**Hand-over after the visit: robot hand with a sense of touch**

The customer is a specialist maker of robot accessories. It sells through dealers to research labs and to integrators of light assembly cells. It wants a right hand with four fingers and a thumb that fits a small robot arm and feels what it grips. Dealers also show it on a counter, so it comes with a display stand no larger than 140 mm square. Volume is 300 a year. This is a premium product: function and looks come before cost, but it must be costed.

**Size and mass**
- Wrist face to longest fingertip: 290 mm at most. Palm without thumb: 110 mm wide at most.
- Hand without stand: 1.4 kg at most. Nothing but the plug may sit behind the wrist face.

**Work**
- Carry 10 kg hooked over the four fingers, press 20 N with a fingertip pad and 18 N with the thumb's tip pad.
- Close in 1.5 s. Keep hold if the power fails.
- Each finger spreads 8° each way and bends 75° at its base and 90° at its middle joint, all under separate control. The thumb must meet the fingers.
- Return to a taught grip within 0.5 mm.
- Survive a knock on the back of a fingertip.

**Touch**
- Fingertips resolve 2 mm or finer, up to 20 N. Finger segments, thumb and palm also feel contact.

**Connections**
- Arm plates carry four M3 screws on 20.2 by 40 mm, the long side across the palm. The hand must go on only one way round.
- 24 V, 24 W in normal work, never over 3 A, with CAN through one XT30 (2+2) plug.

**Surroundings**
- Dry and indoors, no washing down. Dealers must be able to change a finger or the thumb with small hand tools.

The maker mills, turns, grinds, welds and works sheet. It buys in castings, forgings, extrusions, mouldings, printed parts, gears, springs, heat treatment, coatings and electronics.

# The design

**What the loads ask of the joints**

I set the finger segments at 42, 31 and 27 mm. With the longest finger's knuckle 163.5 mm above the wrist face, the reach is 263.5 mm. The centre of a tip pad lies about 15 mm beyond the last joint.

- Finger base: 20 N × (42 + 31 + 15) mm = 1.76 N m.
- Finger middle, with a tip that follows at 0.78 of its angle: 20 × (31 + 15 + 0.78 × 15) = 1.15 N m.
- Hook grip: 10 kg over four fingers is 24.5 N each, at most 58 mm from the base joint, or 1.42 N m.
- Thumb base: 18 × (52 + 39 + 15) = 1.91 N m. Thumb middle: 18 × (39 + 15 + 1.03 × 15) = 1.25 N m.

**Fitting sixteen motors into a hand**

1. **Motors in the palm and thumb, rods to the joints.** Tendons from a forearm pack lose, because nothing may sit behind the wrist. A motor in each joint loses too: 1.15 N m at the 4 mm radius of an 8 mm reducer is about 290 N on its teeth.

2. **Three drives per finger, and a tip that follows.** The fingers stand 21.5 mm apart, so each drive module is 21 mm wide. It holds two 8 mm motors and one of 10 mm. The large motor's axis lies 9.4 mm from the others; three 10 mm motors would overlap. A fourth drive for the tip has no place beside them.

3. **Plain screws of 2.3 × 0.5 mm.** Their lead angle is 4.6°, so they should hold a grip without power, and no brake is needed. A ball screw would run back. An 8 mm motor at its limit gives 0.333 A × 10.3 mN m/A × 16 × 2π / 0.5 mm × 0.29 efficiency = 200 N. The 10 mm motor gives about 337 N the same way, at 0.735 A, 12:1 and 0.295. Each finger screw has a collar between two 0.59 kN thrust bearings, so the motor takes no thrust and can be changed.

**Moving a finger**

4. **Two rods share the knuckle.** Equal travel bends the finger and unequal travel swings it. With one motor for each movement, bending would need 1.76 N m / 6.4 mm = 275 N from one 8 mm motor. Shared, it is 138 N each. The knuckle yoke is 420 stainless at 46 HRC. I estimate about 510 MPa at its web with 20 N on the tip, still to be tested.

5. **A bell crank takes the third drive past the knuckle.** With the finger straight, its output pin lies 2.6 mm from the base axis, so bending the base then disturbs the middle joint little. The equivalent lever falls to about 3.7 mm at the end of the fist, which leaves 1.24 N m.

6. **A tip that gives.** Crossed links turn the tip. Their far eyes are slots with 2.5 mm of travel on a 4.7 mm lever, so a knock on its back folds the tip inward by about 30° against a torsion spring. The spring keeps the play on the side that a grip loads.

**Placing and loading the thumb**

7. **Worms at the root, screws in the first segment.** The thumb turns on a 20 × 31 × 5 crossed roller bearing through a 68-tooth wheel. It swings on a hinge through a 24-tooth wheel. Two screw drives in its first segment bend the base and middle joints.

| Axis | Needed, N m | Peak, N m |
|---|---|---|
| Finger base | 1.76 | 2.5 |
| Finger middle | 1.15 | 1.24 |
| Thumb base | 1.91 | 2.5 |
| Thumb middle | 1.25 | 1.51 |
| Thumb rotation, 18 N at 130 mm, thumb swung out | 2.3 | 2.15 |
| Thumb swing, 18 N across at 115 mm | 2.1 | 0.72 |

The last two axes place the thumb, and their worms are meant to hold it. Their motors alone cannot push 18 N, so this stays open: the wheels' teeth must be worked out for that load before release, and a worm that runs back under it needs a smaller lead angle.

**Feeling and wiring**

8. **Bought films under soft pads.** Each tip has 6 × 12 cells on 9.6 × 14.4 mm, so a cell is 1.6 × 1.2 mm. Smaller films lie under the finger pads and the pad of the thumb's middle segment, and shaped ones under the pads of the thumb's first segment and the palm. Pads and films sit on peelable tape.

9. **A board on every finger module.** It drives three motors and reads three potentiometers, so positions survive a power cut. One five-wire lead goes to the main board; wiring every motor and sensor there would fill the palm. The thumb's motors carry encoders, and its four axes have stops to home on. Skin leads cross the joints in sleeves.

10. **Wrist and stand.** Two 3 mm dowels at uneven places allow one way round. The stand is 125 mm square, and its four M3 × 40 screws come out from below. Four wood screws hold it to the counter, and come out first.

**Making, at 300 a year**

- Frame, drive cases, phalanges and thumb structure: milled 7075, which needs no tooling. Pins run in bushes, bronze nuts or reamed steel eyes, not in aluminium.
- Palm shells and knuckle cover: A356 cast in lost wax, with 1.45 mm shell walls. A die-casting tool would not pay.
- Thumb cowl and stand pedestal: PA12 printed from powder.
- Rods, cranks and links: laser-cut spring steel, with eyes reamed in one jig. A crank rod's eye carries 337 N on 2.8 mm², or 120 MPa.
- Lead screws: headed from 304 wire and rolled. Nuts: milled bronze. Worm wheels: bronze, plunge-hobbed. Spur gears: hobbed brass.
- Most joint pins, the studs and the worms: turned 420, hardened and ground.
- Wrist flange and collar: turned 6061. Thumb dome, wrist adapter and stand base: milled 6061. Stand plate: laser-cut acrylic.
- Pads: moulded silicone, but nitrile rubber on the thumb's cowl.
- Bought: gear motors, thrust and roller bearings, spherical rod bearings, films, potentiometers, dowels and screws.

**Assembly and service**

1. Build each finger on its drive case, add the drives and board, and fix the module to the frame with two M2 screws.
2. Fit the thumb's wheel, bearing, worm drive and turntable.
3. Fit the main board, front shells, palm film and pad, then the dome.
4. Hang the thumb on its hinge pin, lock the pin with a set screw, and fit cowl, film and pad.
5. Fit the wrist flange, back shell and collar, then the stand.

The thumb comes off by its hinge pin, without a press, once its pad, film and cowl are off and its lead is unplugged. To change a finger, take the hand off its arm, then remove the collar, back shell, wrist flange, thumb, palm pad with its film, and front shells. Unplug the finger's lead and undo two screws.

**Check against the brief**

- Reach 263.5 of 290 mm, palm 99.5 of 110 mm, stand 125 of 140 mm: met. Only the plug lies behind the wrist face, as asked.
- Hand mass: 1.1 kg budgeted, perhaps 1.25 kg. Expected to meet 1.4 kg; to be weighed.
- 10 kg hook: the drives can lift it by calculation, 1.42 against a peak of 2.5 N m, but a lasting hold isn't shown. Their rated 0.9 N m is too little, so the screws must hold it; their friction is to be worked out and tried under the full load.
- 20 N at a fingertip: to be tested. The calculation leaves only 7% in hand at the end of the fist, at peak current and with an estimated efficiency. Rated torque there is 0.46 N m; the screw holds the rest.
- 18 N at the thumb pad: the bending drives reach it by calculation, but the worms at the root must hold against it, which is to be tested. Their own motors push only about 16 N in rotation and 6 N in swing.
- Closing: slowest is the thumb base, 48.5° at 41°/s = 1.2 s, of 1.5 s allowed. Met by calculation, unloaded.
- Holding without power: to be tested, above all the worms, whose 5° lead angle leaves little margin under vibration.
- Bending 85.9° and 101.9°, for 75° and 90°: met.
- Spread ±10°: met only when the neighbours swing too. One finger swung alone can hit the next, so the controller must keep them apart. Does the buyer accept the full 8° only for fingers that swing together?
- Thumb meeting the fingers: to be tested on each finger. The controller stops it short of the palm pad.
- 0.5 mm repeatability: to be tested. Pushed on its back against its spring, a tip gives about 8 mm at its pad. Tooth play at the thumb's swing wheel alone gives 0.03 × 115 / 7.2 = 0.48 mm, so the controller must approach each taught grip from the same side.
- Knock on a tip: to be tested.
- Touch cells of 1.6 mm, to 20 N: finer than 2 mm, but up to about 4.7 mm of silicone over them spreads a contact. Resolution at the surface is to be measured with the pad on, and the pad made thinner if it blurs. Finger segments, thumb and palm have films too. The thumb's middle segment has a film and pad of its own, since without them the thumb would feel nothing over the 54 mm between its first segment's pad and its tip pad.
- Mounting and plug: screw pattern of 20.2 × 40 mm and plug met, but the arm plate must carry the two dowels and leave room for the plug beside it. On a plate with the four screws alone, the hand also goes on turned by half, so one way round is missed there. Can the buyer's plates take the dowels?
- 24 W and 3 A: to be tested. All motors at their limits would add up to 7.3 A, so the controllers ration current.
- Dry indoor use: met. The knuckles are open, with no seals.
- Service with hand tools: met, though a finger is slow to change, since the collar, shells and thumb come off first.
- Cost: not costed, though the brief requires it. Made parts, bought parts and assembly must be priced at 300 a year before release.

One more trade-off and one hazard remain. The reducers run at up to 22,000 rpm in short strokes, so their life needs a test. On its stand the hand tips at 1.85 kg × 9.81 × 62.5 / 308 = 3.7 N sideways at the fingertip, and at less toward the palm, where the thumb hangs out. A demonstrator's steadying hand is not enough, so four 4 × 35 mm pan-head wood screws, packed with the stand, hold its base to the counter. They go in from above, beside the hand, and their heads lie sunk in the acrylic. A push of 50 N at the fingertip pulls at most 50 × 308 / 100.5 / 2 = 77 N on a screw, which 20 mm of thread in wood can hold. The dealer must drive them before the hand is shown, for on a loose stand the hazard is still there.

design.py (build123d, millimetres) builds the pieces and their assembly, and ends with product, the parts list, where each made piece names the folder of its shop programs. Part 1 of 4:

FILE: design.py
"""Five-finger linkage robot hand with tactile skin (right hand), on its display stand.

z runs along the fingers, +x out of the palm, +y toward the thumb. The pieces of a digit are drawn
in the digit's own frame: z along it, +x toward its pads, y along its bending axes.
"""
import math
from bisect import bisect
from collections import defaultdict
from functools import cache

from build123d import *


ADD, CUT, KEEP = Mode.ADD, Mode.SUBTRACT, Mode.INTERSECT

# Fits
RUN = 0.05  # play of running fits
PIVOT = 0.02  # play of the linkage's ground pins in their reamed eyes, and of its balls
PRESS = 0.02  # interference of bushes and ground h6 pins
HARD_PRESS = 0.01  # interference of m6 dowels, and of pins in bearing balls
THRUST_PRESS = 0.03  # interference of the gears that close a stack of thrust bearings
BOND = 0.03  # play of bonded seats
PIN_D = 2  # the seat of a link pin in aluminium
LINK_PIN_D, ROD_PIN_D = PIN_D + PRESS, PIN_D + HARD_PRESS  # a rod pin is kept by its ball, whose bore is 0 to 0.008 under size
TIGHT_EYE, RUNNING_EYE = PIN_D, LINK_PIN_D + PIVOT  # steel eyes that grip a link pin, and eyes that turn on one
YOKE_EYE, KNUCKLE_PIN_L = 3, 5  # eyes and pins are both ground after hardening
KNUCKLE_PIN_D = YOKE_EYE + PRESS
PITCH = {1.6: 0.35, 2: 0.4, 2.3: 0.5, 3: 0.5, 5.5: 0.5, 17: 1}
CLEAR = {1.6: 1.8, 2: 2.4, 3: 3.4}

# Stand
BASE_SIDE, BASE_H, BASE_R = 125, 15, 8
PLATE_SIDE, PLATE_T, PLATE_R = 125, 5, 3
CORNER_HOLES = [(x, y) for x in (-53, 53) for y in (-53, 53)]
COUNTER_HOLES, COUNTER_SCREW = [(x, y) for x in (-53, 53) for y in (-38, 38)], (4.5, 9)  # for 4 mm wood screws into the counter: shank and head
PEDESTAL_Z = BASE_H + PLATE_T
PEDESTAL_X, PEDESTAL_Y, PEDESTAL_FOOT, PEDESTAL_DECK, PEDESTAL_H = 30, 30, 2.5, 10, 25
PEDESTAL_WALL_X, PEDESTAL_RIB_YS, PEDESTAL_RIB_T = (18.5, 22), (-19.5, 0, 19.5), 3
PEDESTAL_LIP = [(25.5, 0), (PEDESTAL_Y, 0), (PEDESTAL_Y, 2), (27.2, 8), (25.5, 8)]
ADAPTER_H, ADAPTER_Y = 15, 24

# Wrist
WRIST_Z = PEDESTAL_Z + PEDESTAL_DECK + ADAPTER_H
MOUNT_HOLES = [(x, y) for x in (-10.1, 10.1) for y in (-20, 20)]  # the wrist face takes M3 screws
MOUNT_PINS = [(-10.1, -10), (10.1, 4)]  # two dowels locate the hand, one way round
FLANGE_BOSS_D, FLANGE_D, FLANGE_BORE, FLANGE_FLOOR, FLANGE_H = 54, 60.4, 55.4, 7, 43
NECK_D, NECK_Z = 64, 77
COLLAR_D, COLLAR_Z, COLLAR_H, COLLAR_SCREW_Z = 70.5, 50, 40, 83
COLLAR_ANGLES = range(0, 360, 60)
SOCKET_X, SOCKET_SIZE = -21, (6, 16)  # XT30 (2+2)

# Palm: rows of z, half width, back, front, fullness of back and front, rise of the little finger's side, widest line
PALM_ROWS = ((72, 31.85, -31.85, 31.85, 2, 2, 0, 0), (91, 31.85, -31.85, 31.85, 2, 2, 0, 0), (99, 35.5, -29.5, 30, 2.1, 2.1, 0.03, 0.5),
             (106, 41.5, -26, 26.5, 2.4, 2.4, 0.13, 1.5), (114, 46, -23.5, 24, 2.9, 2.9, 0.24, 2.5),
             (126, 48.8, -22.5, 23, 3.5, 3.2, 0.29, 2.5), (142, 49.75, -22.5, 22.5, 3.8, 3.4, 0.27, 2.5),
             (160, 49, -21, 21, 4, 3.7, 0.15, 2.5), (178, 47.8, -18.5, 19.5, 4.4, 5, 0.04, 2.5),
             (196, 47.2, -15, 19, 5, 7, 0, 2.5), (216, 46.9, -12, 18.5, 5, 8, 0, 2.5))
SHELL_WALL, SEAM_X, SEAM_Z, SEAM_GAP = 1.45, 3, 175, 0.2
KNUCKLE_RIM_X, KNUCKLE_RIM_Y, KNUCKLE_RIM_DROP, KNUCKLE_RAMP = 14, 45.6, 9.25, 55  # inside of the thick rim, its steps under the knuckles' axes, and the slope between them
KNUCKLE_FACET_X, KNUCKLE_FACET, KNUCKLE_SIDE_ZS = 17, 36, (195, 200)  # where the rim's facet starts, its slope, and the tops of the side walls
PAD_SINK, PAD_PROUD = 0.5, 1
PALM_PAD = [(-29, 107), (-21, 113), (-20, 128), (-14, 146), (2, 154.5), (22, 155), (35, 160), (39, 175), (35, 188),
            (20, 192.5), (2, 193), (-15, 188), (-31, 179), (-38, 165), (-40, 140), (-37, 116)]
PALM_BACKING = [(-35, 104, 5), (-10, 104, 5), (10, 140), (40.5, 152, 5), (40.5, 180), (-41.5, 180), (-42, 130, 20)]  # keeps the wall whole under the pad's seat
PALM_RIBS = ((106, 194.5), 42, 0.4)  # from and to, their number, and the share of the way round
PALM_SCREWS, KNUCKLE_SCREWS, FRONT_SCREW_X = [(-21.5, 166), (21.5, 166)], [(-21.5, 179.5), (21.5, 179.5)], 16.3
SIDE_SCREW_X, SIDE_SCREW_ZS, SIDE_SCREW_Y = -2, (134, 156), 48.4
PALM_FILM = [(-34, 114, 4), (-24, 114, 4), (-23, 142, 15), (-4, 157, 15), (16, 159, 2), (16, 189, 2), (-2, 189, 10), (-16, 183, 2), (-16, 161, 2), (-35, 161, 3)]
PALM_CHIP = (-29, 122)

# Palm frame
FRAME_BACK, FRAME_FRONT, FRAME_STEP, FRAME_STEP_Z = 8, 11, 9.5, 110
FOOT_Z, FOOT_H, RIB_X, RIB_Y = WRIST_Z + FLANGE_FLOOR, 6, -8, (20, 24.5)
FOOT_HOLES = [(x, y) for x in (-2.5, 15) for y in (-12, 12)]
RAIL_Y, RAIL_BACK, RAIL_TOP = (43, 45.6), -5.5, 160
FRAME_EDGE = [(RIB_Y[1], 89), (30.5, 98), (39, 108.5), (43.9, 117.5), (RAIL_Y[1], 128)]
RAIL_INSIDE = [(RIB_Y[1], 95), (36, 109), (42.1, 117, 5), (RAIL_Y[0], 128)]  # on the thumb's side the rail runs on down into the rib
FRONT_RIBS = [((-25, -21.5), (92, 148.5), 17), ((-25, -21.5), (102, 140), 22), ((-38, -35), (109, 148), 15)]  # on the other side motors are in its way: y, z and top
CROSS_BAR, CROSS_BAR_X = [(-25, 130), (-21.5, 130), (-21.5, 136, 2.1), (39, 136), (39, 162), (-25, 162)], 13.5  # carries the fingers from rib to rail, over the thumb
MAIN_BOARD_W, MAIN_BOARD_Z, MAIN_BOARD_T = 48, (59, 97), 1.2
MAIN_BOARD_HOLES = [(y, z) for y in (-21.5, 21.5) for z in (62, 85)]
BUS_SOCKET_YS, UNDER_SOCKET_YS, WINDOW_SOCKET_Z = (-15.6, -5.2, 5.2, 15.6), (11.5, 0.5, 9, -9), 71.5

# Fingers: place of the knuckle across the palm and under the middle one, and the spread as drawn
KNUCKLE_X, KNUCKLE_Z, FINGER_PITCH = 1, WRIST_Z + 163.5, 21.5
FINGERS = {"little": (-1.5 * FINGER_PITCH, KNUCKLE_Z - 13.5, -9), "ring": (-0.5 * FINGER_PITCH, KNUCKLE_Z - 4.5, -4),
           "middle": (0.5 * FINGER_PITCH, KNUCKLE_Z, 2), "index": (1.5 * FINGER_PITCH, KNUCKLE_Z - 4.5, 9)}
SWING_RANGE, BASE_RANGE, MIDDLE_RANGE = 10, 85.9, 101.9
MIDDLE_AXIS, TIP_AXIS = (1.5, 42), (-5.5, 31)  # each from the axis before it
HALF, CHEEK, SLOT = 8.5, 9.2, 3.9  # half widths of a phalanx, of the knuckle's raised cheeks and of the room for the links
FORK, JAW = 6.9, 6  # half widths inside the knuckle's fork, and inside those of the middle and tip joints
KNUCKLE_CHEEK = [(-4, -4.6), (10, -4.6, 4), (10, 10.6, 3.5), (3.5, 10.6, 3), (0.5, 7, 2), (-3, 14, 1), (-4, 14)]
BACK_R = 4.5
PROXIMAL_X, MIDDLE_X = (-8.5, 9), (-9.5, 7.5)
FRONT_R, MIDDLE_FRONT_R = 3.5, 5
SEAT, PAD_RISE, PAD_BULGE = 0.6, 1, 0.2  # a pad's seat under the skin, and how far it stands out in front and at the sides
RIB_PITCH, GROOVE_W, GROOVE_DEPTH = 1.6, 0.6, 0.3
PROXIMAL_PAD = [(0.5, 20.5, 1.6), (12, 20.5), (12, 27), (3.2, 37, 1), (0.5, 37, 1.6)]
MIDDLE_PAD = [(0.5, 7.5, 1.6), (4.2, 7.5, 1.5), (9.4, 10.4, 2), (9.4, 23.5, 1), (3.5, 22.2, 4), (0.5, 23, 1.4)]
MIDDLE_PAD_RISE, MIDDLE_PAD_R = 1.7, 6.5
TIP_CLEAR = 8.7  # a middle phalanx's front ends this far under the tip's axis
PROXIMAL_CHIP_Z, MIDDLE_CHIP_Z, FILM_T, FILM_CHIP = 25, 16, 0.3, 2.4
CARRIER, CARRIER_T, CARRIER_HOLES_Z = (5, 3.8), 0.6, 2.8  # half sizes of the stiff board under a phalanx's film, and its row of plated holes
TAIL_W, TAIL_T, TAIL_END, TAIL_PADS = 4.4, 0.25, 8.5, 12.5  # the flexible tail of a proximal film, which shows in front of the knuckle
FRONT_WALL = 2.1
TIP_ROWS = ((-5, 8.5, -4.2, 9.9, 5, 4, 0, 3), (6, 8.5, -4.4, 10, 4.6, 3.4, 0, 3), (11, 8.4, -4.9, 10.2, 3.8, 3, 0, 2.6),
            (16, 7.9, -5.7, 9.1, 3.2, 2.5, 0, 1.2), (20, 7.1, -6.5, 6.4, 2.8, 2.3, 0, -0.4), (24, 5.5, -7.2, 2.2, 2.4, 2.2, 0, -2.6),
            (26, 3.8, -7.1, -0.9, 2.2, 2.1, 0, -4), (27, 1.5, -6, -3.6, 2, 2, 0, -4.8))
TIP_SEAT, TIP_SLOPE, TIP_TABLE = (9, 7), 47, 2  # where the pad's seat starts, its slope, and the height of the sensor's table
TIP_ARRAY, TIP_WIRE_X = (9.6, 14.4), 2.2
NAIL, NAIL_DEPTH = [(-5.7, 9, 3), (5.7, 9, 3), (4.4, 23, 4), (-4.4, 23, 4)], 0.3

# Finger linkage: levers as radius and angle from +x, with the finger straight
SWING_Z = -16.5
SWING_BUSH, POST_X, POST_R, YOKE_FRONT = (4, 5.5, 6), 2.8, 4, 10
YOKE_WEB_X, YOKE_WEB_TOP, YOKE_FOOT_Z, YOKE_FOOT_R = (3, 5.2), -11.5, -16, 1.2  # the web between the arms, and the root under their feet
YOKE_SADDLE_Z, YOKE_SADDLE_R, YOKE_ROOT_R = -15, 2.6, 2  # a saddle on the hub blends into the web, above where the swung rods pass
ROD_BALL, ROD_Y, ROD_L, CRANK_ROD_L = (6.6, 6.1), 5.5, 29, 25.4
BALL_D, BALL_W, RACE_D, ROD_T, EYE_R, ROD_PIN_L = 3.8, 2.8, 4.5, 1.5, 3.2, 5
STUD_D, STUD_SEAT, STUD_BALL_D, STUD_RACE_D, STUD_EYE_R = 2.5, 3.5, 4.2, 5, 3.4
RACE_PLAY = 0.02  # a press would close a thin race on its ball: it is set in retaining compound
CRANK_PIVOT, CRANK_OUT, CRANK_IN, CRANK_T = (4.3, -8.2), (10.9, 106), (13.7, 134), 1.2
MIDDLE_LEVER, TIP_ANCHOR, TIP_LEVER = (5.9, 32), (5.5, 129), (6.7, 40)
LINK_T, LINK_Y, LINK_R, SPACER = 1.2, 2.65, 2.1, (2.1, 3)
TIP_GIVE, TIP_SLOT_W = 2.5, 2.05  # slot in the tip's links: knocked on its back, the tip folds 30 degrees against its spring
SPRING_WIRE, SPRING_R, SPRING_TURNS, SPRING_PITCH, SPRING_LEG, SPRING_PRELOAD = 0.5, 1.6, 12, 0.55, 7.5, 75  # 7 N mm with the tip straight
SPRING_Y = SPRING_TURNS * SPRING_PITCH / 2
# Bronze bushes as shaft, seat and length. Their bores close by 0.01 in the press and keep 0.02 to 0.04 of play.
BASE_BUSH, MIDDLE_BUSH, TIP_BUSH = (3, 4.5, CHEEK - FORK), (2.5, 4, JAW - RUN - SLOT), (LINK_PIN_D, 3.5, JAW - RUN - SLOT)
THUMB_BUSH = (4 + PRESS, 5.5, 1.65)

# Screw drives
SCREW_D, NUT_D, NUT_L, NUT_HALF, NUT_REACH = 2.3, 7, 8, 2.6, 5.4
DRIVES = [(2.1, -ROD_Y, 0), (2.1, ROD_Y, 0), (-5.5, 0, 180)]  # x and y of each screw, and the way its nut's fork points
CASE_X, CASE_HALF, CASE_Z, STROKE_TOP = (-10.7, 7), 10.5, (-46, -20.4), -21.2
THRUST_BEARING, THRUST_WASHER = (3, 8, 3.5), 1  # F3-8M, one on each side of a screw's collar
THRUST_SEAT, SCREW_JOURNAL, SCREW_COLLAR_D, SCREW_COLLAR_T = THRUST_BEARING[1] + 0.2, 2.98, 5, 0.8  # the washers float, and the journal centres the screw
SCREW_BUSH, WORM_BUSH = (SCREW_JOURNAL, 4.5, 1.4), (SCREW_JOURNAL, THRUST_SEAT + 0.01, 4.3)  # the larger one is pressed that much tighter
SHIM = (3, 6, 0.3)  # on the collar of each screw and worm: the stack is gauged, and the shim is picked for 0.01 to 0.03 of end play
SCREW_THREAD, THUMB_SCREW_THREAD = (6.5, 29.8), (1.4, 22)
GLAND_T, GLAND_SPIGOT, GLAND_PLAY = 1.1, 0.8, 0.02
NOSE_D, NOSE_L, NOSE_WALL = 5.5, 1.6, 1.8  # each gear motor screws into a wall by the fine thread on its nose
THRUST_DEPTH = GLAND_T + 2 * THRUST_BEARING[2] + SCREW_COLLAR_T + SHIM[2]
BLOCK_H, MOTOR_DROP = 26, THRUST_DEPTH + NOSE_WALL  # the block reaches over the motors' cans and takes their heat
BLOCK_HOLES = [(-5, -8.3), (-5, 8.3)]
MODULE_SCREW_ZS = (-25, -49.5)
SMALL_MOTOR, BIG_MOTOR, ENCODER = (8, 28, 8), (10, 33, 9), (6, 3)  # diameter, length, and the reducer's share of it
FINGER_MOTORS = [("Finger", SMALL_MOTOR), ("Finger", SMALL_MOTOR), ("Middle joint", BIG_MOTOR)]
MOTOR_D, SHAFT_D, SHAFT_L, SHAFT_FLAT = SMALL_MOTOR[0], 2, 3.3, 0.75
TANG_W, TANG_L = 1, 2.3  # a finger motor's shaft ends in a tang that slides into its screw's slot
GEAR_SEAT = (SHAFT_D + THRUST_PRESS) / 2  # the gear on it takes its shaft's thrust one way
FINGER_BOARD_HALF, FINGER_BOARD_Z, BOARD_T = 9.8, (-77, -17), 0.8
FINGER_BOARD_HOLES = [(-5.6, -49), (5.6, -49)]
TRACK_SIZE, TRACK_Z, WIPER_SIZE = (0.5, 3, 20), -33, (1.6, 2.5, 3)
TRACKS = [(-ROD_Y, TRACK_Z, True), (ROD_Y, TRACK_Z, True), (ROD_Y - 0.5, TRACK_Z + 3, False)]  # y, z and whether it lies under the board
WIPER_PIN_D, WIPER_SPIGOT, WIPER_PIN_L = 1.5, 1, DRIVES[0][0] - (NUT_D - RUN) / 2 - CASE_X[0] - TRACK_SIZE[0] - WIPER_SIZE[0]  # from nut to wiper
WIPER_SLOT = WIPER_PIN_D + 0.8  # the nut's fork takes the thread's torque, never the wiper's pin
TRACK_ROOM = TRACK_SIZE[1] + 0.5  # slot and room are narrow: the walls beside them guide the middle joint's nut
SKIN_LEAD = (-6.4, -18.6)

# Thumb
THUMB_Y, THUMB_Z, HINGE_X, ARM_L, THUMB_L, THUMB_RISE = 7, 127, 32.8, 28, 52, 48
THUMB_OPEN, THUMB_BASE_RANGE, THUMB_MIDDLE_RANGE, THUMB_TURN, THUMB_SWING = 35, 48.5, 69.3, (-28, 48), 90
THUMB_TIP_AXIS = (-5, 39)
THUMB_LINK_BOW, THUMB_CHANNEL_Z = 2.7, 14.5  # the tip's links curve through the waist of the phalanx, which starts there
DOME_R, DOME_SKIRT, DOME_RIM, DOME_TOP, DOME_WALL = 23.4, 19.8, 23.5, 32.5, 0.9
DOME_CEILING, DOME_APRON, DOME_GAP = 27.4, 16.9, 0.35  # its undersides over the turntable and over the worm wheel, and its play in the palm
DOME_HEM, DOME_HEM_ANGLES = 13.9, (-36, 130)  # a hem shuts the wheel's teeth in, wherever the worm's housing lets it pass
BIG_BEARING, BEARING_X, RING_THREAD, RING_FLANGE = (20, 31, 5), 10.9, 17, 1.2  # crossed rollers
TURNTABLE_X, TURNTABLE_R, TURNTABLE_CIRCLE = (16.7, 26.8), 19.2, 17.4
TURNTABLE_HOLES = [(TURNTABLE_CIRCLE, a) for a in (128, 146, 270)]
TURN_STOP, TURN_SLOT_W = (TURNTABLE_CIRCLE, 170), 4.6  # a pin in the wheel runs in a slot of the frame
GROMMET, GROMMET_Z = (2.5, 4.5, 3.5), 14.8
DOME_SEAM_Z, DOME_NOTCH, DOME_WINDOW_Y = 15.6, (2.7, -18.5, 17.6), (-8.8, 3.9)  # the notch along the hinge: half width and ends
DOME_SCREWS, DOME_SCREW_X = [(-6, -DOME_SEAM_Z), (6, -DOME_SEAM_Z), (-6, DOME_SEAM_Z)], 28.8
HEEL_Y, HEEL_Z, HEEL_SIDE = 5, 8.8, 20.1  # beyond them the dome steps down to a closed apron, for the heel of the bent thumb
KNUCKLE_HALF, LUG_T, LUG_R, ARM_R, HINGE_D, DRIVING_PIN_R, HINGE_LAND_X = 6.5, 3.1, 3.6, 4, 3, 4.4, 27.1
ARM_HALF, ARM_CHEEK_X, ARM_SLOT_END = 12.2, 3.7, 5.6  # the arm's ears embrace the lugs, and a cheek covers the wheel
ARM_SIDE = [(6.2, -ARM_HALF, 3), (13, -7.5, 8), (ARM_L + 4, -3.4, 3.6), (ARM_L + 4, 4, 3.9), (14.5, 4, 3), (6.2, ARM_HALF, 3)]
HINGE_PIN_D, HINGE_WAIST_D, HINGE_WAIST_W, HINGE_SCREW_Z = 2.99, 2.4, 2.2, 4.5  # the pin goes in and out by hand; a set screw in its waist keeps it
MODULE, SPUR_TEETH, TURN_SPUR_TEETH, SPUR_W, BACKLASH = 0.5, 18, 22, 3, 0.03
WORM_MODULE, TURN_TEETH, SWING_TEETH, TURN_WHEEL_W, SWING_WHEEL_W = 0.6, 68, 24, 4, 5
WORM_PD, WORM_L, WORM_COLLAR, WORM_END, WORM_NECK_D = 6.8, 8, 4.2, 15, 4.2  # collar and end from the middle of the thread
WHEEL_FLAT = 3.9  # the side of the swing wheel that never meets the worm is milled off
TURN_TILT, TURN_MOTOR_ANGLE = -14, -86  # the rotation drive's place round its wheel, and its motor's round its worm
SWING_REACH = 1.2  # the swing drive lies that far off centre, so that its encoder fits under the dome
TURN_REACH = 3  # the rotation worm's thread lies that much further from its bearings, which must clear the large wheel
THUMB_LEVER, THUMB_MIDDLE_LEVER, THUMB_ANCHOR, THUMB_LINK_L = (15, 149), (8.6, 220), (7, 120), 19
THUMB_CASE_Z, THUMB_SCREW_XS, THUMB_MOTOR_X, CHEEK_Y = (8, 38.8), (9, -2), 3.5, (5.6, 8)
THUMB_NUT_Z, THUMB_WEB, THUMB_STOP_XS = (-3.5, 4), 1.5, (9.5, -2.6)
BRACKET_FOOT, BRACKET_HOLES = 1.5, [(-7.3, -7), (-7.3, -11)]  # from the motor's axis and the case's end
THUMB_BOARD_X, THUMB_BOARD_TILT = 20.2, 6  # the board leans with the taper of the cowl
THUMB_BOARD_HALF, THUMB_BOARD_Z, THUMB_BOARD_HOLES = 8, (14, 41), [(-5.6, 28), (5.6, 28)]
THUMB_BUS_ROW, THUMB_LEAD_ROWS = (6.9, 19.5), [(6.9, 35), (-6.9, 35)]
CAP_D, CAP_T, CAP_HOLE_D = 19, 2, 1.6
THUMB_PHALANX_ROWS = ((3, 8.5, -8.8, 9.5, 3.2, 3.4, 0, 1.5), (13, 8.5, -8.1, 11.6, 2.8, 3, 0, 1.5), (21, 8.2, -7.6, 11.4, 2.7, 2.7, 0, 1.5),
                      (31, 8.4, -8.7, 9.8, 3.2, 2.7, 0, 1), (44, 8.5, -9.2, 8.5, 4, 3, 0, 0))
THUMB_MIDDLE_SEAT, THUMB_MIDDLE_CHIP_Z = (1, 19, 7.4), 24  # x and z where the seat of the middle phalanx's pad starts, and the height of the flat for its film
COWL_ROWS = ((-12, 10.4, -0.5, 20, 3, 3, 0, 5), (-5, 12, -5.7, 22, 3.8, 3, 0, 4.3), (5, 13.6, -9, 23.4, 3.4, 3.1, 0, 4),
             (16, 13.6, -10.8, 23.4, 3.7, 3.3, 0, 4), (28, 13.6, -12, 22.3, 3.2, 3.2, 0, 4), (41, 13.6, -13.4, 20, 3, 3.1, 0, 3.5),
             (45, 12.8, -13.8, 16, 3, 2.8, 0, 2.5), (50, 11.8, -14.2, 12.5, 3, 2.6, 0, 1.5), (55.5, 10.7, -14, 11, 3, 2.5, 0, 0.5),
             (60, 9.6, -12.4, 10, 3, 2.5, 0, 0), (63, 8.2, -9.5, 9, 3, 2.5, 0, 0))
COWL_WALL, COWL_END, COWL_MOUTH = 1.2, (42.5, 44.4), (6, -4.8)  # the end wall over the gears, and the half width and end of the mouth for the arm
COWL_SIDE = [(-16, -4), (-16, 61), (-8.5, 61, 2.5), (-7.5, 54), (4, COWL_END[1]), (26, COWL_END[1]), (26, 14.8)]
COWL_HEEL = [(13.5, -1, 20), (8, -12, 5)]
COWL_PALM_HEEL = [(20.4, 7.8, 3), (7.5, 7.8, 6.3), (7.5, -7.5, 7)]  # this half passes the dome when the thumb lies in the palm's plane
COWL_SCREWS, COWL_SCREW_Y = [(-4, 2), (4.4, 0.8), (-7, 39)], 9.7
THUMB_PAD = [(27, 18.2), (20, 9.3, 4), (7.5, 9.3, 5), (0.5, 40, 7), (9, 43.6, 6), (27, 43.6)]
THUMB_PAD_SINK, THUMB_PAD_PROUD, THUMB_RIBS = 0.4, 0.7, ((8.6, 44.2), 21, 0.64)
THUMB_FILM, THUMB_CHIP_Z = (8, 18, 40.5), 37.5  # half width, start and end


def polar(radius, angle, centre=(0, 0)):
    return centre[0] + radius * math.cos(math.radians(angle)), centre[1] + radius * math.sin(math.radians(angle))


CRANK_OUT_AT, CRANK_IN_AT = polar(*CRANK_OUT, CRANK_PIVOT), polar(*CRANK_IN, CRANK_PIVOT)
MIDDLE_LINK_L = math.dist(CRANK_OUT_AT, polar(*MIDDLE_LEVER, MIDDLE_AXIS))
TIP_LINK_L = math.dist(polar(*TIP_ANCHOR), polar(*TIP_LEVER, TIP_AXIS))
THUMB_TIP_LINK_L = math.dist(polar(*THUMB_ANCHOR), polar(*TIP_LEVER, THUMB_TIP_AXIS))
SPUR_CENTRES = MODULE * SPUR_TEETH
THUMB_MOTOR_Y = math.sqrt(SPUR_CENTRES ** 2 - (THUMB_SCREW_XS[0] - THUMB_MOTOR_X) ** 2)
LEAD_ANGLE = math.degrees(math.asin(WORM_MODULE / WORM_PD))
WORM_LEAD, WORM_TIP, WORM_ROOT = math.pi * WORM_MODULE / math.cos(math.radians(LEAD_ANGLE)), WORM_PD / 2 + WORM_MODULE, WORM_PD / 2 - 1.25 * WORM_MODULE
TURN_PITCH_R, SWING_PITCH_R = (teeth * WORM_LEAD / math.tau for teeth in (TURN_TEETH, SWING_TEETH))
TURN_RIM_R, SWING_RIM_R, HOB_R = TURN_PITCH_R + 0.85, SWING_PITCH_R + 1.1, WORM_TIP + WORM_MODULE / 4
TURN_WORM_X, TURN_CENTRES, SWING_WORM_X = TURNTABLE_X[0] - TURN_WHEEL_W / 2, TURN_PITCH_R + WORM_PD / 2, HINGE_X - SWING_PITCH_R - WORM_PD / 2
TURN_DRIVE = Pos(TURN_WORM_X, THUMB_Y, THUMB_Z) * Rot(TURN_TILT, 0, 0) * Pos(0, -TURN_REACH, -TURN_CENTRES)
TURN_MOTOR_AT, SWING_MOTOR_AT = polar(MODULE * (SPUR_TEETH + TURN_SPUR_TEETH) / 2, TURN_MOTOR_ANGLE), (0, -SPUR_CENTRES)  # x and z from the worm
THUMB_STACK, GEAR_GAP = SHIM[2] + 2 * THRUST_BEARING[2] + THUMB_WEB, SHAFT_L - SPUR_W  # from a collar to its gear's shoulder, and from a wall to the gears
GEAR_FACE = WORM_COLLAR + THUMB_STACK
WORM_WALL, WORM_NECK_END, JOURNAL = GEAR_FACE - GEAR_GAP, WORM_END - WORM_BUSH[2] - 0.5, SCREW_JOURNAL / 2
WORM_HOUSING_HOLES, WORM_HOUSING_PINS = [(-4, -19), (4, -19)], [(-8, -19), (8, -19)]
THUMB_BOARD_SEAT = Pos(THUMB_BOARD_X, 0, 0) * Rot(0, -THUMB_BOARD_TILT, 0)
TIP_PLANE = Plane((TIP_SEAT[0], 0, TIP_SEAT[1]), x_dir=(-math.cos(math.radians(TIP_SLOPE)), 0, math.sin(math.radians(TIP_SLOPE))),
                  z_dir=(math.sin(math.radians(TIP_SLOPE)), 0, math.cos(math.radians(TIP_SLOPE))))


def thumb_levers(base=0.0):
    """The pins that the thumb's base and middle links work on, seen from its first segment with the base joint at that angle."""
    return polar(THUMB_LEVER[0], 90 + THUMB_RISE - THUMB_LEVER[1] + base), polar(*THUMB_MIDDLE_LEVER, (0, THUMB_L))


def thumb_fork(x, sense, lever):
    """The pin of a thumb nut whose links reach that lever; sense is the way its screw points."""
    return x - sense * NUT_REACH, lever[1] - sense * math.sqrt(THUMB_LINK_L ** 2 - (lever[0] - x + sense * NUT_REACH) ** 2)


THUMB_STOPS = [(stop_x, thumb_fork(x, sense, lever)[1] + min(sense * z for z in THUMB_NUT_Z) - PIN_D / 2)  # each nut meets a pin when its joint is open
               for stop_x, x, sense, lever in zip(THUMB_STOP_XS, THUMB_SCREW_XS, (-1, 1), thumb_levers(THUMB_OPEN - THUMB_RISE))]


# ---------------------------------------------------------------- sketches and features

ACROSS = {"x": Plane.YZ, "y": Plane.XZ, "z": Plane.XY}


def outline(*corners):
    """A polygon; a third number rounds that corner."""
    with BuildSketch() as sketch:
        with BuildLine():
            Polyline(*[c[:2] for c in corners], close=True)
        make_face()
        for u, v, radius in (c for c in corners if len(c) == 3):
            fillet(sketch.vertices().sort_by_distance((u, v, 0))[0], radius)
    return sketch.sketch


def rect(u0, u1, v0, v1, r=0, r1=None):
    """A rectangle, with corners of r at u0 and of r1 (or r) at u1."""
    near, far = ((k,) if k else () for k in (r, r if r1 is None else r1))
    return outline((u0, v0, *near), (u1, v0, *far), (u1, v1, *far), (u0, v1, *near))


def disc(centre, d):
    with BuildSketch() as sketch:
        with Locations(centre):
            Circle(d / 2)
    return sketch.sketch


def belt(*circles):
    """What a belt round the circles (u, v, radius), listed anticlockwise, encloses."""
    ways = [math.degrees(math.atan2(b[1] - a[1], b[0] - a[0]) - math.acos((a[2] - b[2]) / math.dist(a[:2], b[:2])))
            for a, b in zip(circles, circles[1:] + circles[:1])]
    with BuildSketch() as sketch:
        with BuildLine():
            for k, (a, b) in enumerate(zip(circles, circles[1:] + circles[:1])):
                middle = ways[k - 1] + (ways[k] - ways[k - 1]) % 360 / 2
                ThreePointArc(*(polar(a[2], angle, a) for angle in (ways[k - 1], middle, ways[k])))
                Line(polar(a[2], ways[k], a), polar(b[2], ways[k], b))
        make_face()
    return sketch.sketch


def prism(sketch, axis, start, end):
    """The sketch, in (y, z), (x, z) or (x, y), drawn along x, y or z from start to end."""
    way = Vector(*(float(axis == name) for name in "xyz"))
    return Solid.extrude((ACROSS[axis].location * sketch.faces()[0]).translate(way * start), way * (end - start))


def slab(sketch, axis, start, end, mode=ADD):
    add(prism(sketch, axis, start, end), mode=mode)


def hole(axis, centre, d, start, end):
    slab(disc(centre, d), axis, start, end, CUT)


def blind_thread(axis, centre, d, start, end):
    """A thread from start to end, drilled three pitches deeper."""
    hole(axis, centre, d, start, end)
    hole(axis, centre, d - PITCH[d], start, end + math.copysign(3 * PITCH[d], end - start))


def turned(*profile):
    """A solid of revolution about z, from corners (radius, z)."""
    return Solid.revolve(Plane.XZ.location * outline(*profile).faces()[0], 360, Axis.Z)


def facing(at, way):
    """The place at a point whose z axis points that way."""
    return Plane(at, z_dir=way).location


def countersink(at, way, d, depth):
    """The seat and clearance hole of an ISO 10642 screw whose head lies at that point and looks that way."""
    head, shank = 1.15 * d, CLEAR[d] / 2
    add(facing(at, way) * turned((0, -depth), (shank, -depth), (shank, shank - 1.12 * d), (head, head - 1.12 * d), (head, 6), (0, 6)), mode=CUT)


def lead_in(at, way, d, size=0.3):
    """The chamfer at the mouth of a bore that opens that way."""
    add(facing(at, way) * turned((0, -size - 0.1), (d / 2 - 0.1, -size - 0.1), (d / 2 + size, 0), (0, 0)), mode=CUT)


def blend(rows, count):
    """Rows at even steps, on curves that pass through the given ones and never overshoot them."""
    steps = [math.hypot(b[0] - a[0], max(abs(v - u) for u, v in zip(a[1:4], b[1:4]))) for a, b in zip(rows, rows[1:])]
    starts = [sum(steps[:k]) for k in range(len(steps))]
    rates = [[(v - u) / h for u, v in zip(a, b)] for a, b, h in zip(rows, rows[1:], steps)]
    slopes = [rates[0], *([2 * p * q / (p + q) if p * q > 0 else 0 for p, q in zip(a, b)] for a, b in zip(rates, rates[1:])), rates[-1]]
    for i in range(count):
        run = i * sum(steps) / (count - 1)
        k = bisect(starts, run) - 1
        t, h = (run - starts[k]) / steps[k], steps[k]
        yield [(1 + 2 * t) * (1 - t) ** 2 * a + t * (1 - t) ** 2 * h * p + t * t * (3 - 2 * t) * b + t * t * (t - 1) * h * q
               for a, b, p, q in zip(rows[k], rows[k + 1], slopes[k], slopes[k + 1])]


@cache
def skin(rows, grow=0.0, count=14, around=36):
    """The smooth body through the rows, grown or shrunk square to its surface."""
    rings = []
    for z, half, back, front, full_back, full_front, rise, mid in blend(rows, count):
        rings.append([])
        for k in range(around):
            c, s = polar(1, 180 + (k + 0.5) * 360 / around)
            full = full_front if c > 0 else full_back
            c, s = (v / (abs(c) ** full + abs(s) ** full) ** (1 / full) for v in (c, s))
            depth = (front - mid) * (1 - rise * math.sin(0.8 * math.pi * s)) if c > 0 else mid - back
            rings[-1].append(Vector(mid + depth * c, half * s, z))
    sections = []
    for i, ring in enumerate(rings):
        points = []
        for k, point in enumerate(ring):
            normal = (ring[(k + 1) % around] - ring[k - 1]).cross(rings[min(i + 1, count - 1)][k] - rings[max(i - 1, 0)][k]).normalized()
            points.append(point + Vector(normal.X, normal.Y, 0) * (grow / max(1 - normal.Z ** 2, 0.3)))
        sections.append(Wire([Edge.make_spline(points, periodic=True, parameters=list(range(around + 1)))]))
    return Solid.make_loft(sections)


def palm_skin(grow=0.0):
    return skin(PALM_ROWS, grow, 26)


def gear(teeth, width):
    """Involute teeth of 20 degrees from z = 0 to width, one of them on +x."""
    pitch_r = MODULE * teeth / 2
    base_r, tip_r, root_r = pitch_r * math.cos(math.radians(20)), pitch_r + MODULE, pitch_r - 1.25 * MODULE

    def half_tooth(r):
        lag = [math.tan(a) - a for a in (math.radians(20), math.acos(min(base_r / r, 1)))]
        return math.degrees((math.pi * MODULE / 2 - BACKLASH) / 2 / pitch_r + lag[0] - lag[1])

    edges = []
    for angle in (k * 360 / teeth for k in range(teeth)):
        up, down = ([polar(r, angle + way * half_tooth(r)) for r in (root_r, pitch_r, tip_r)[::-way]] for way in (-1, 1))
        edges += [Edge.make_three_point_arc(*up), Edge.make_line(up[2], down[0]), Edge.make_three_point_arc(*down),
                  Edge.make_line(down[2], polar(root_r, angle + 360 / teeth - half_tooth(root_r)))]
    return Solid.extrude(Face(Wire(edges)), (0, 0, width))


def throat(pitch_r, rim):
    """Start, middle and end of the hollow in a worm wheel's rim, as radius and height from its middle plane."""
    tip = pitch_r + WORM_MODULE
    half = math.sqrt(HOB_R ** 2 - (HOB_R - rim + tip) ** 2)
    return (rim, -half), (tip, 0), (rim, half)


def wheel_blank(pitch_r, rim, width):
    """A throated disc about z = 0."""
    hollow = throat(pitch_r, rim)
    with BuildPart() as blank:
        with BuildSketch(Plane.XZ):
            with BuildLine():
                ThreePointArc(*hollow)
                Polyline(hollow[2], (rim, width / 2), (0, width / 2), (0, -width / 2), (rim, -width / 2), hollow[0])
            make_face()
        revolve()
    return blank.part


def wheel_gaps(teeth, pitch_r, rim, width):
    """The gaps of a throated wheel about z = 0, one tooth on +x. Their flanks are the worm's envelope, so the two touch along a line."""
    worm_r, slope, rise = WORM_PD / 2, math.tan(math.radians(20)), WORM_LEAD / math.tau

    def flank(reach, z, side):
        """Radius and angle of the point that the thread cuts at that reach from the worm's axis."""
        r = math.hypot(reach, z)
        along = rise * math.atan2(z, reach) + side * (WORM_LEAD / 4 + BACKLASH / 2 - (r - worm_r) * slope)
        x, y = pitch_r + worm_r - reach, (reach - worm_r) / (rise * z / r ** 2 + side * slope * reach / r)
        return math.hypot(x, y), math.degrees(math.atan2(y, x) - (y - along) / pitch_r)

    def gap_at(z):
        deepest, shallowest, sides = math.sqrt(HOB_R ** 2 - z ** 2), pitch_r + worm_r - rim, []
        for side in (-1, 1):
            points = [flank(reach, z, side) for reach in (deepest - WORM_MODULE / 4, (deepest + shallowest) / 2, shallowest)]
            sides.append([(*polar(*point), z) for point in [(pitch_r + worm_r - deepest, points[0][1]), *points]])
        left, right = sides
        return Wire([Edge.make_line(*left[:2]), Edge.make_three_point_arc(*left[1:]), Edge.make_line(left[3], right[3]),
                     Edge.make_three_point_arc(*right[:0:-1]), Edge.make_line(right[1], right[0]), Edge.make_line(right[0], left[0])])

    gap = Solid.make_loft([gap_at(k * (width + 0.1) / 4) for k in range(-2, 3)])
    return [gap.rotate(Axis.Z, (k + 0.5) * 360 / teeth) for k in range(teeth)]


# ---------------------------------------------------------------- stand and wrist

def make_stand_base():
    half = BASE_SIDE / 2
    with BuildPart() as base:
        slab(rect(-half, half, -half, half, BASE_R), "z", 0, BASE_H)
        for at in CORNER_HOLES:
            blind_thread("z", at, 3, BASE_H, BASE_H - 7)
        for at in MOUNT_HOLES:
            hole("z", at, CLEAR[3], 0, BASE_H)
            hole("z", at, 6.5, 0, 10)
        for at in COUNTER_HOLES:
            hole("z", at, COUNTER_SCREW[0], 0, BASE_H)
    return base.part


def make_stand_plate():
    half = PLATE_SIDE / 2
    with BuildPart() as plate:
        slab(rect(-half, half, -half, half, PLATE_R), "z", 0, PLATE_T)
        for at in CORNER_HOLES + MOUNT_HOLES:
            hole("z", at, 3.8, 0, PLATE_T)
        for at in CORNER_HOLES:
            hole("z", at, 7, 2, PLATE_T)
        for at in COUNTER_HOLES:  # the heads bear on the base, not on the acrylic
            hole("z", at, COUNTER_SCREW[1], 0, PLATE_T)
    return plate.part


def make_pedestal():
    (inner, wall), rib = PEDESTAL_WALL_X, PEDESTAL_RIB_T / 2
    side = PEDESTAL_RIB_YS[-1] + rib
    with BuildPart() as pedestal:
        slab(rect(-PEDESTAL_X, PEDESTAL_X, -PEDESTAL_LIP[0][0], PEDESTAL_LIP[0][0]), "z", 0, PEDESTAL_FOOT)
        slab(rect(-inner, inner, -ADAPTER_Y, ADAPTER_Y), "z", 0, PEDESTAL_DECK)
        slab(outline((-7, PEDESTAL_DECK), (7, PEDESTAL_DECK), (2, PEDESTAL_H - 4), (-2, PEDESTAL_H - 4)), "y", -ADAPTER_Y, ADAPTER_Y)
        for way in (-1, 1):
            slab(outline(*((way * y, z) for y, z in PEDESTAL_LIP)), "x", -PEDESTAL_X, PEDESTAL_X)
            slab(rect(way * inner, way * wall, -side, side), "z", 0, PEDESTAL_H)
            for y in PEDESTAL_RIB_YS:
                slab(outline((way * wall, PEDESTAL_FOOT), (way * PEDESTAL_X, PEDESTAL_FOOT), (way * (wall + 1.5), PEDESTAL_H), (way * wall, PEDESTAL_H)), "y", y - rib, y + rib)
        slab(rect(-PEDESTAL_X, -16, 2 * rib - side, side - 2 * rib), "z", 0, PEDESTAL_H, CUT)  # room for the plug, its lead and a finger on each side of it
        for at in MOUNT_HOLES:
            hole("z", at, 3.8, 0, PEDESTAL_H)
    return pedestal.part


def make_wrist_adapter():
    with BuildPart() as adapter:
        slab(rect(-16, 18, -ADAPTER_Y, ADAPTER_Y), "z", ADAPTER_H - 3, ADAPTER_H)
        for x in {x for x, y in MOUNT_HOLES}:
            slab(outline((x - 2.6, 0), (x + 2.6, 0), (x + 5.9, 9), (x + 5.9, ADAPTER_H), (x - 5.9, ADAPTER_H), (x - 5.9, 9)), "y", -ADAPTER_Y, ADAPTER_Y)
        for at in MOUNT_HOLES:
            hole("z", at, CLEAR[3], 0, ADAPTER_H)
        for at in MOUNT_PINS:
            hole("z", at, 3 - PRESS, ADAPTER_H - 6, ADAPTER_H)
            hole("z", at, 2.8, ADAPTER_H - 8, ADAPTER_H)
    return adapter.part


def make_wrist_flange():
    boss, cup, seat, bore, step = FLANGE_BOSS_D / 2, FLANGE_D / 2, FLANGE_D / 2 + 0.8, FLANGE_BORE / 2, NECK_Z - WRIST_Z
    with BuildPart() as flange:
        add(turned((0, 0), (boss - 0.5, 0), (boss, 0.5), (boss, 5), (seat, 5), (seat, step), (cup, step), (cup, FLANGE_H - 0.5), (cup - 0.5, FLANGE_H),
                   (bore, FLANGE_H), (bore, FLANGE_FLOOR), (0, FLANGE_FLOOR)))
        for at in MOUNT_HOLES:
            hole("z", at, 3, 0, FLANGE_FLOOR)
        for at in MOUNT_PINS:
            hole("z", at, 3 + BOND, 0, FLANGE_FLOOR)
        for x, y in FOOT_HOLES:
            countersink((x, y, 0.2), (0, 0, -1), 3, FLANGE_FLOOR)
        across, along = (size / 2 + RUN for size in SOCKET_SIZE)
        slab(rect(SOCKET_X - across, SOCKET_X + across, -along, along, 2.1), "z", 0, FLANGE_FLOOR, CUT)
        with Locations((0, 0, COLLAR_SCREW_Z - WRIST_Z)), PolarLocations(cup - 1, len(COLLAR_ANGLES)):
            Cylinder(1, 5, rotation=(0, 90, 0), mode=CUT)
    return flange.part


def make_collar():
    outer, inner = COLLAR_D / 2, NECK_D / 2 + RUN
    with BuildPart() as collar:
        add(turned((inner + 1, 0), (outer - 0.5, 0), (outer, 0.5), (outer, COLLAR_H - 1), (outer - 1, COLLAR_H), (inner + 0.5, COLLAR_H),
                   (inner, COLLAR_H - 0.5), (inner, COLLAR_H - 13), (inner + 1, COLLAR_H - 14)))
        for angle in COLLAR_ANGLES:
            countersink((*polar(outer - 0.2, angle), COLLAR_SCREW_Z - COLLAR_Z), (*polar(1, angle), 0), 2, 5)
    return collar.part


# ---------------------------------------------------------------- palm

def turn_slot(centre):
    """The slot whose ends stop the thumb's rotation."""
    (radius, angle), (low, high) = TURN_STOP, THUMB_TURN
    short = math.degrees((TURN_SLOT_W - LINK_PIN_D) / 2 / radius)
    with BuildSketch() as sketch:
        with BuildLine(mode=Mode.PRIVATE):
            path = CenterArc(centre, radius, angle + low + short, high - low - 2 * short)
        SlotArc(path.edge(), TURN_SLOT_W)
    return sketch.sketch


def under_turn_drive(y, z, *radius):
    """The place on the frame of a point of the rotation drive."""
    return *tuple(spot(TURN_DRIVE, 0, y, z))[1:], *radius


def make_palm_frame():
    rib, rail, tine = RIB_Y[1], RAIL_Y[1], FINGER_PITCH / 2 - ROD_Y - NUT_HALF - 0.3
    side = [(rib, FOOT_Z), *FRAME_EDGE, (rail, RAIL_TOP), (40.6, RAIL_TOP), (40.6, 145)]
    with BuildPart() as frame:
        slab(outline(*side, *((-y, z) for y, z in side[::-1])), "x", FRAME_BACK, FRAME_FRONT)
        for y, z, _ in FINGERS.values():
            slab(rect(max(y - FINGER_PITCH / 2 - tine, -40.6), min(y + FINGER_PITCH / 2 + tine, 40.6), 140, z + STROKE_TOP), "x", FRAME_BACK, FRAME_FRONT)
        slab(outline(*CROSS_BAR), "x", FRAME_FRONT, CROSS_BAR_X)
        hole("x", (THUMB_Y, THUMB_Z), 2 * TURN_RIM_R + 1, FRAME_FRONT, CROSS_BAR_X)
        for y, z, _ in FINGERS.values():
            hole("x", (y, z + MODULE_SCREW_ZS[1]), 4.3, FRAME_FRONT, CROSS_BAR_X)
            for fork in (y - ROD_Y, y + ROD_Y):
                slab(rect(fork - NUT_HALF - 0.3, fork + NUT_HALF + 0.3, z + CASE_Z[0], z, 2.1), "x", FRAME_BACK, CROSS_BAR_X, CUT)
        slab(outline((-rib, FOOT_Z), (rib, FOOT_Z), *FRAME_EDGE[:3], (41.5, 114.5), (-20, 114.5), (-rib, 108)), "x", FRAME_BACK - 2.5, FRAME_BACK)
        slab(outline((-30, FOOT_Z), (50, FOOT_Z), (50, FRAME_STEP_Z), (0, FRAME_STEP_Z), (-6, 118), (-12, 118, 2.1), (FRONT_RIBS[0][0][1], 112, 2.1), (FRONT_RIBS[0][0][1], 89), (-30, 89)),
             "x", FRAME_STEP, FRAME_FRONT, CUT)
        gear_ys = (-GEAR_FACE - SPUR_W - 1, 1 - GEAR_FACE)
        slab(outline(*(under_turn_drive(y, z, 2.1) for y, z in zip(gear_ys + gear_ys[::-1], (-5, -5, 5, 5)))), "x", FRAME_BACK + 0.1, FRAME_FRONT, CUT)  # clears the rotation gear
        slab(outline((35, 106, 2.1), (40, 102), (50, 102), (50, RAIL_TOP), (rail - 1.5, RAIL_TOP), (rail - 1.5, 126), (41.5, 114)), "x", FRAME_STEP - 0.5, FRAME_FRONT, CUT)  # clears the palm shell
        for ys, zs, top in FRONT_RIBS:
            slab(rect(*ys, *zs, 1), "x", FRAME_BACK, top)
        slab(outline((RIB_X, -rib), (FRAME_STEP, -rib), (19, -15, 3), (19, 15, 3), (FRAME_STEP, rib), (RIB_X, rib)), "z", FOOT_Z, FOOT_Z + FOOT_H)
        for way in (-1, 1):
            slab(outline((RIB_X, FOOT_Z), (FRAME_BACK, FOOT_Z), (FRAME_BACK, 108), (-3, 108), (-3, 87.5), (RIB_X, 87.5)), "y", way * (RIB_Y[0] - 1.5), way * rib)
        slab(rect(-RAIL_Y[0], -rail, 130, RAIL_TOP), "x", RAIL_BACK, FRAME_BACK)
        slab(outline(*FRAME_EDGE, (rail, RAIL_TOP), (RAIL_Y[0], RAIL_TOP), *RAIL_INSIDE[::-1]), "x", RAIL_BACK, FRAME_BACK)
        slab(outline((rib - 1, 89), *FRAME_EDGE[:2], RAIL_INSIDE[1], (*RAIL_INSIDE[0], 2.1), (rib, 108), (rib - 1, 108)), "x", -3, FRAME_BACK)
        slab(rect(rib, rail, 87.5, 92), "x", RAIL_BACK, -3, CUT)
        centre, recess = (THUMB_Y, THUMB_Z), BEARING_X - 0.9
        hole("x", centre, 2 * TURNTABLE_R + 1.6, recess, FRAME_FRONT)
        slab(disc(centre, BIG_BEARING[0] + 3), "x", recess, BEARING_X)
        slab(disc(centre, BIG_BEARING[0] - BOND), "x", recess, BEARING_X + BIG_BEARING[2] - 0.2)
        hole("x", centre, RING_THREAD, 0, 20)
        slab(turn_slot(centre), "x", 0, FRAME_FRONT, CUT)
        for at in [(y, z + drop) for y, z, _ in FINGERS.values() for drop in MODULE_SCREW_ZS]:
            hole("x", at, CLEAR[2], FRAME_BACK, FRAME_FRONT)
        for at in PALM_SCREWS + KNUCKLE_SCREWS + [under_turn_drive(*at) for at in WORM_HOUSING_HOLES]:
            hole("x", at, 2, 0, FRAME_FRONT)
        for at in WORM_HOUSING_PINS:
            hole("x", under_turn_drive(*at), 3 - HARD_PRESS, 0, FRAME_FRONT)
        slab(rect(-14, 14, 63, 79, 3.1), "x", 0, FRAME_FRONT, CUT)  # way for the leads of the palm skin and the rotation motor
        for at in MAIN_BOARD_HOLES:
            blind_thread("x", at, 2, RIB_X, RIB_X + 4.5)
        for at in FOOT_HOLES:
            hole("z", at, 3, FOOT_Z, FOOT_Z + FOOT_H)
        for z in SIDE_SCREW_ZS:
            hole("y", (SIDE_SCREW_X, z), 2, *RAIL_Y)
    return frame.part

@cache
def palm_wall():
    return palm_skin().cut(palm_skin(-SHELL_WALL) & prism(rect(-60, 60, NECK_Z - 2, 214), "x", -50, 50))


def palm_pad_outline():
    with BuildSketch() as sketch:
        with BuildLine():
            Spline(*PALM_PAD, periodic=True)
        make_face()
    return sketch.sketch


@cache
def palm_pad_room(floor):
    return prism(palm_pad_outline(), "x", SEAM_X, 40).cut(palm_skin(floor))


def collar_holes():
    for angle in COLLAR_ANGLES:
        add(facing((*polar(FLANGE_BORE / 2, angle), COLLAR_SCREW_Z), (*polar(1, angle), 0)) * Solid.make_cylinder(CLEAR[2] / 2, 6), mode=CUT)


def inside_wall(at, way):
    return max(point.dot(way) for point, _ in palm_skin(-SHELL_WALL).find_intersection_points(Axis(at, way)))


def make_back_shell(drilled=True):
    rail, neck = RAIL_Y[1], [(inside_wall((0, 0, z), Y) + 0.08, z) for z in range(NECK_Z - 1, 104, 2)]
    with BuildPart() as shell:
        add(palm_wall())
        for z in SIDE_SCREW_ZS:
            add(prism(outline((rail, z - 3), (rail + 5, z - 14), (rail + 5, z + 14), (rail, z + 3)), "x", -25, 8) & palm_skin(-0.8))
        slab(outline((-55, NECK_Z), (55, NECK_Z), (55, 197), (12, 210, 80), (-55, 193)), "x", -40, SEAM_X - SEAM_GAP, KEEP)
        slab(outline(*neck, *((-y, z) for y, z in neck[::-1])), "x", 0, SEAM_X, CUT)  # the neck passes over the flange
        for z in SIDE_SCREW_ZS:
            countersink((SIDE_SCREW_X, SIDE_SCREW_Y, z), Y, 2, 4)
        if drilled:
            collar_holes()
    return shell.part


def make_palm_shell(drilled=True):
    with BuildPart() as shell:
        add(palm_wall())
        add((prism(outline(*PALM_BACKING), "x", SEAM_X, 40) & palm_skin(-1)).cut(palm_skin(-SHELL_WALL - PAD_SINK)))
        for y, z in PALM_SCREWS:  # flared bosses
            boss = facing((inside_wall((0, y, z), X), y, z), X) * turned((0, -9), (3.5, -9), (3.5, -2.2, 3.2), (15, 3.4), (0, 3.4))
            add(boss & prism(disc((y, z), 32), "x", FRAME_FRONT + 3, 30) & palm_skin(-0.8))
            slab(disc((y, z), 4.6), "x", FRAME_FRONT, FRAME_FRONT + 3)
            countersink((FRONT_SCREW_X, y, z), X, 2, 8)
        slab(rect(-55, 55, NECK_Z, SEAM_Z - SEAM_GAP), "x", SEAM_X, 40, KEEP)
        hole("x", (THUMB_Y, THUMB_Z), 2 * (DOME_R + DOME_GAP), SEAM_X, 40)
        add(palm_pad_room(-PAD_SINK), mode=CUT)
        hole("x", PALM_CHIP, 7, SEAM_X, 40)
        if drilled:
            collar_holes()
    return shell.part


def knuckle_rim():
    """The cover seen from the palm: a step under each finger, as high as the fully bent finger lets it be, and ramps between the steps."""
    levels = [KNUCKLE_SIDE_ZS[0], *(z - KNUCKLE_RIM_DROP for _, z, _ in FINGERS.values()), KNUCKLE_SIDE_ZS[1]]
    corners = [(55, SEAM_Z - 20), (-55, SEAM_Z - 20), (-55, levels[0])]
    for k, (left, right) in enumerate(zip(levels, levels[1:])):
        way = math.copysign(1, right - left)
        foot = (k - 2) * FINGER_PITCH - way
        head = foot + (right - left) / math.tan(math.radians(KNUCKLE_RAMP if 0 < k < 4 else 66))
        corners += [(min(foot, head), left, 2.1), (max(foot, head), right, 2.1)]
    return outline(*corners, (55, levels[-1]))


def make_knuckle_cover():
    slope = Vector(1, 0, -math.tan(math.radians(KNUCKLE_FACET)))
    rim = Plane.YZ.offset(KNUCKLE_FACET_X).location * knuckle_rim().faces()[0]
    with BuildPart() as cover:
        slab(knuckle_rim(), "x", SEAM_X, KNUCKLE_FACET_X)
        add(Solid.extrude(rim, slope * 5))
        slab(rect(0, 30, -60, 60), "z", 0, SEAM_Z, CUT)
        slab(rect(0, KNUCKLE_RIM_X, -KNUCKLE_RIM_Y, KNUCKLE_RIM_Y, 0, 3.2), "z", SEAM_Z, 220, CUT)
        for y, z in KNUCKLE_SCREWS:
            slab(disc((y, z), 4.6), "x", FRAME_FRONT, KNUCKLE_RIM_X)
            countersink((FRONT_SCREW_X, y, z), X, 2, 8)
        add(palm_skin(), mode=KEEP)
        add(palm_pad_room(-PAD_SINK), mode=CUT)
    return cover.part


def grooves(body, first, count, pitch=RIB_PITCH):
    """Cuts the grooves between a pad's ribs, down to that body."""
    slabs = [prism(rect(-10, 40, -50, 50), "z", first + k * pitch, first + k * pitch + GROOVE_W) for k in range(count)]
    add(Compound(slabs).cut(body), mode=CUT)


def ribbed(crest, root, span, count, sector):
    """A sector of the skin crest between two heights, with that many V grooves round it that reach down to the skin root."""
    faces = [body.faces().sort_by(SortBy.AREA)[-1] for body in (crest, root)]
    start, end = (bisect(range(1000), z, key=lambda k: faces[0].position_at(0.5, k / 1000).Z) / 1000 for z in span)
    sections = []
    for run, face in [(k + share, faces[sunk]) for k in range(count + 1) for share, sunk in ((0, 0), (0.5, 0), (0.75, 1))][:-1]:
        points = [face.position_at(0.5 + sector * k / 16, start + (end - start) * run / (count + 0.5)) for k in range(-8, 9)]
        sections.append(Wire([Edge.make_spline(points, parameters=list(range(17))), Edge.make_line(points[-1], points[0])]))
    return Solid.make_loft(sections, ruled=True)


def make_palm_pad():
    with BuildPart() as pad:
        add(palm_pad_room(-PAD_SINK))
        add(prism(outline(*PALM_FILM), "x", SEAM_X, 40) & palm_skin(FILM_T - PAD_SINK), mode=CUT)
        add(ribbed(palm_skin(PAD_PROUD), palm_skin(PAD_PROUD - GROOVE_DEPTH), *PALM_RIBS), mode=KEEP)
    return pad.part


def make_palm_film():
    with BuildPart() as film:
        slab(outline(*PALM_FILM), "x", SEAM_X, 40)
        add(palm_skin(-PAD_SINK), mode=CUT)
        slab(disc(PALM_CHIP, 6), "x", 21, 35)
        add(palm_skin(FILM_T - PAD_SINK - BOND), mode=KEEP)
    return film.part


# ---------------------------------------------------------------- finger drives

def make_drive_case():
    (back, front), (bottom, top), post = CASE_X, CASE_Z, POST_R
    post_x = (POST_X - SWING_BUSH[2], POST_X)
    with BuildPart() as case:
        slab(rect(back, front, -CASE_HALF, CASE_HALF, 1), "z", bottom, top)
        slab(outline((-post, top), (post, top), (post, SWING_Z + post, post - 0.1), (-post, SWING_Z + post, post - 0.1)), "x", *post_x)
        hole("x", (0, SWING_Z), SWING_BUSH[1], *post_x)
        lead_in((POST_X, 0, SWING_Z), X, SWING_BUSH[1])
        for x, y, turn in DRIVES:
            way = polar(1, turn)[0]
            hole("z", (x, y), NUT_D, bottom, STROKE_TOP)
            lead_in((x, y, bottom), -Z, NUT_D, 0.15)
            slab(rect(x + way * 1.9, x + way * 10, y - NUT_HALF - RUN, y + NUT_HALF + RUN), "z", bottom, top, CUT)
        for x, y, _ in DRIVES[:2]:  # room for each potentiometer, and the slot of its wiper's pin
            slab(rect(y - TRACK_ROOM / 2, y + TRACK_ROOM / 2, TRACK_Z - 11.5, TRACK_Z + 11.5, 1.6), "x", back, back + 2.4, CUT)
            slab(rect(y - WIPER_SLOT / 2, y + WIPER_SLOT / 2, TRACK_Z - 9.5, TRACK_Z + 9, 1.1), "x", back, x, CUT)
        for way in (-1, 1):  # ways in for the rods' pins
            slab(rect(front - 1, front, way * ROD_Y, way * CASE_HALF), "z", bottom, top, CUT)
        slab(rect(back, back + 1, -CASE_HALF, CASE_HALF), "z", top - 3.8, top, CUT)
        for at in BLOCK_HOLES:
            blind_thread("z", at, 2, bottom, bottom + 4.5)
        blind_thread("x", (0, MODULE_SCREW_ZS[0]), 2, front, front - 3.6)
    return case.part
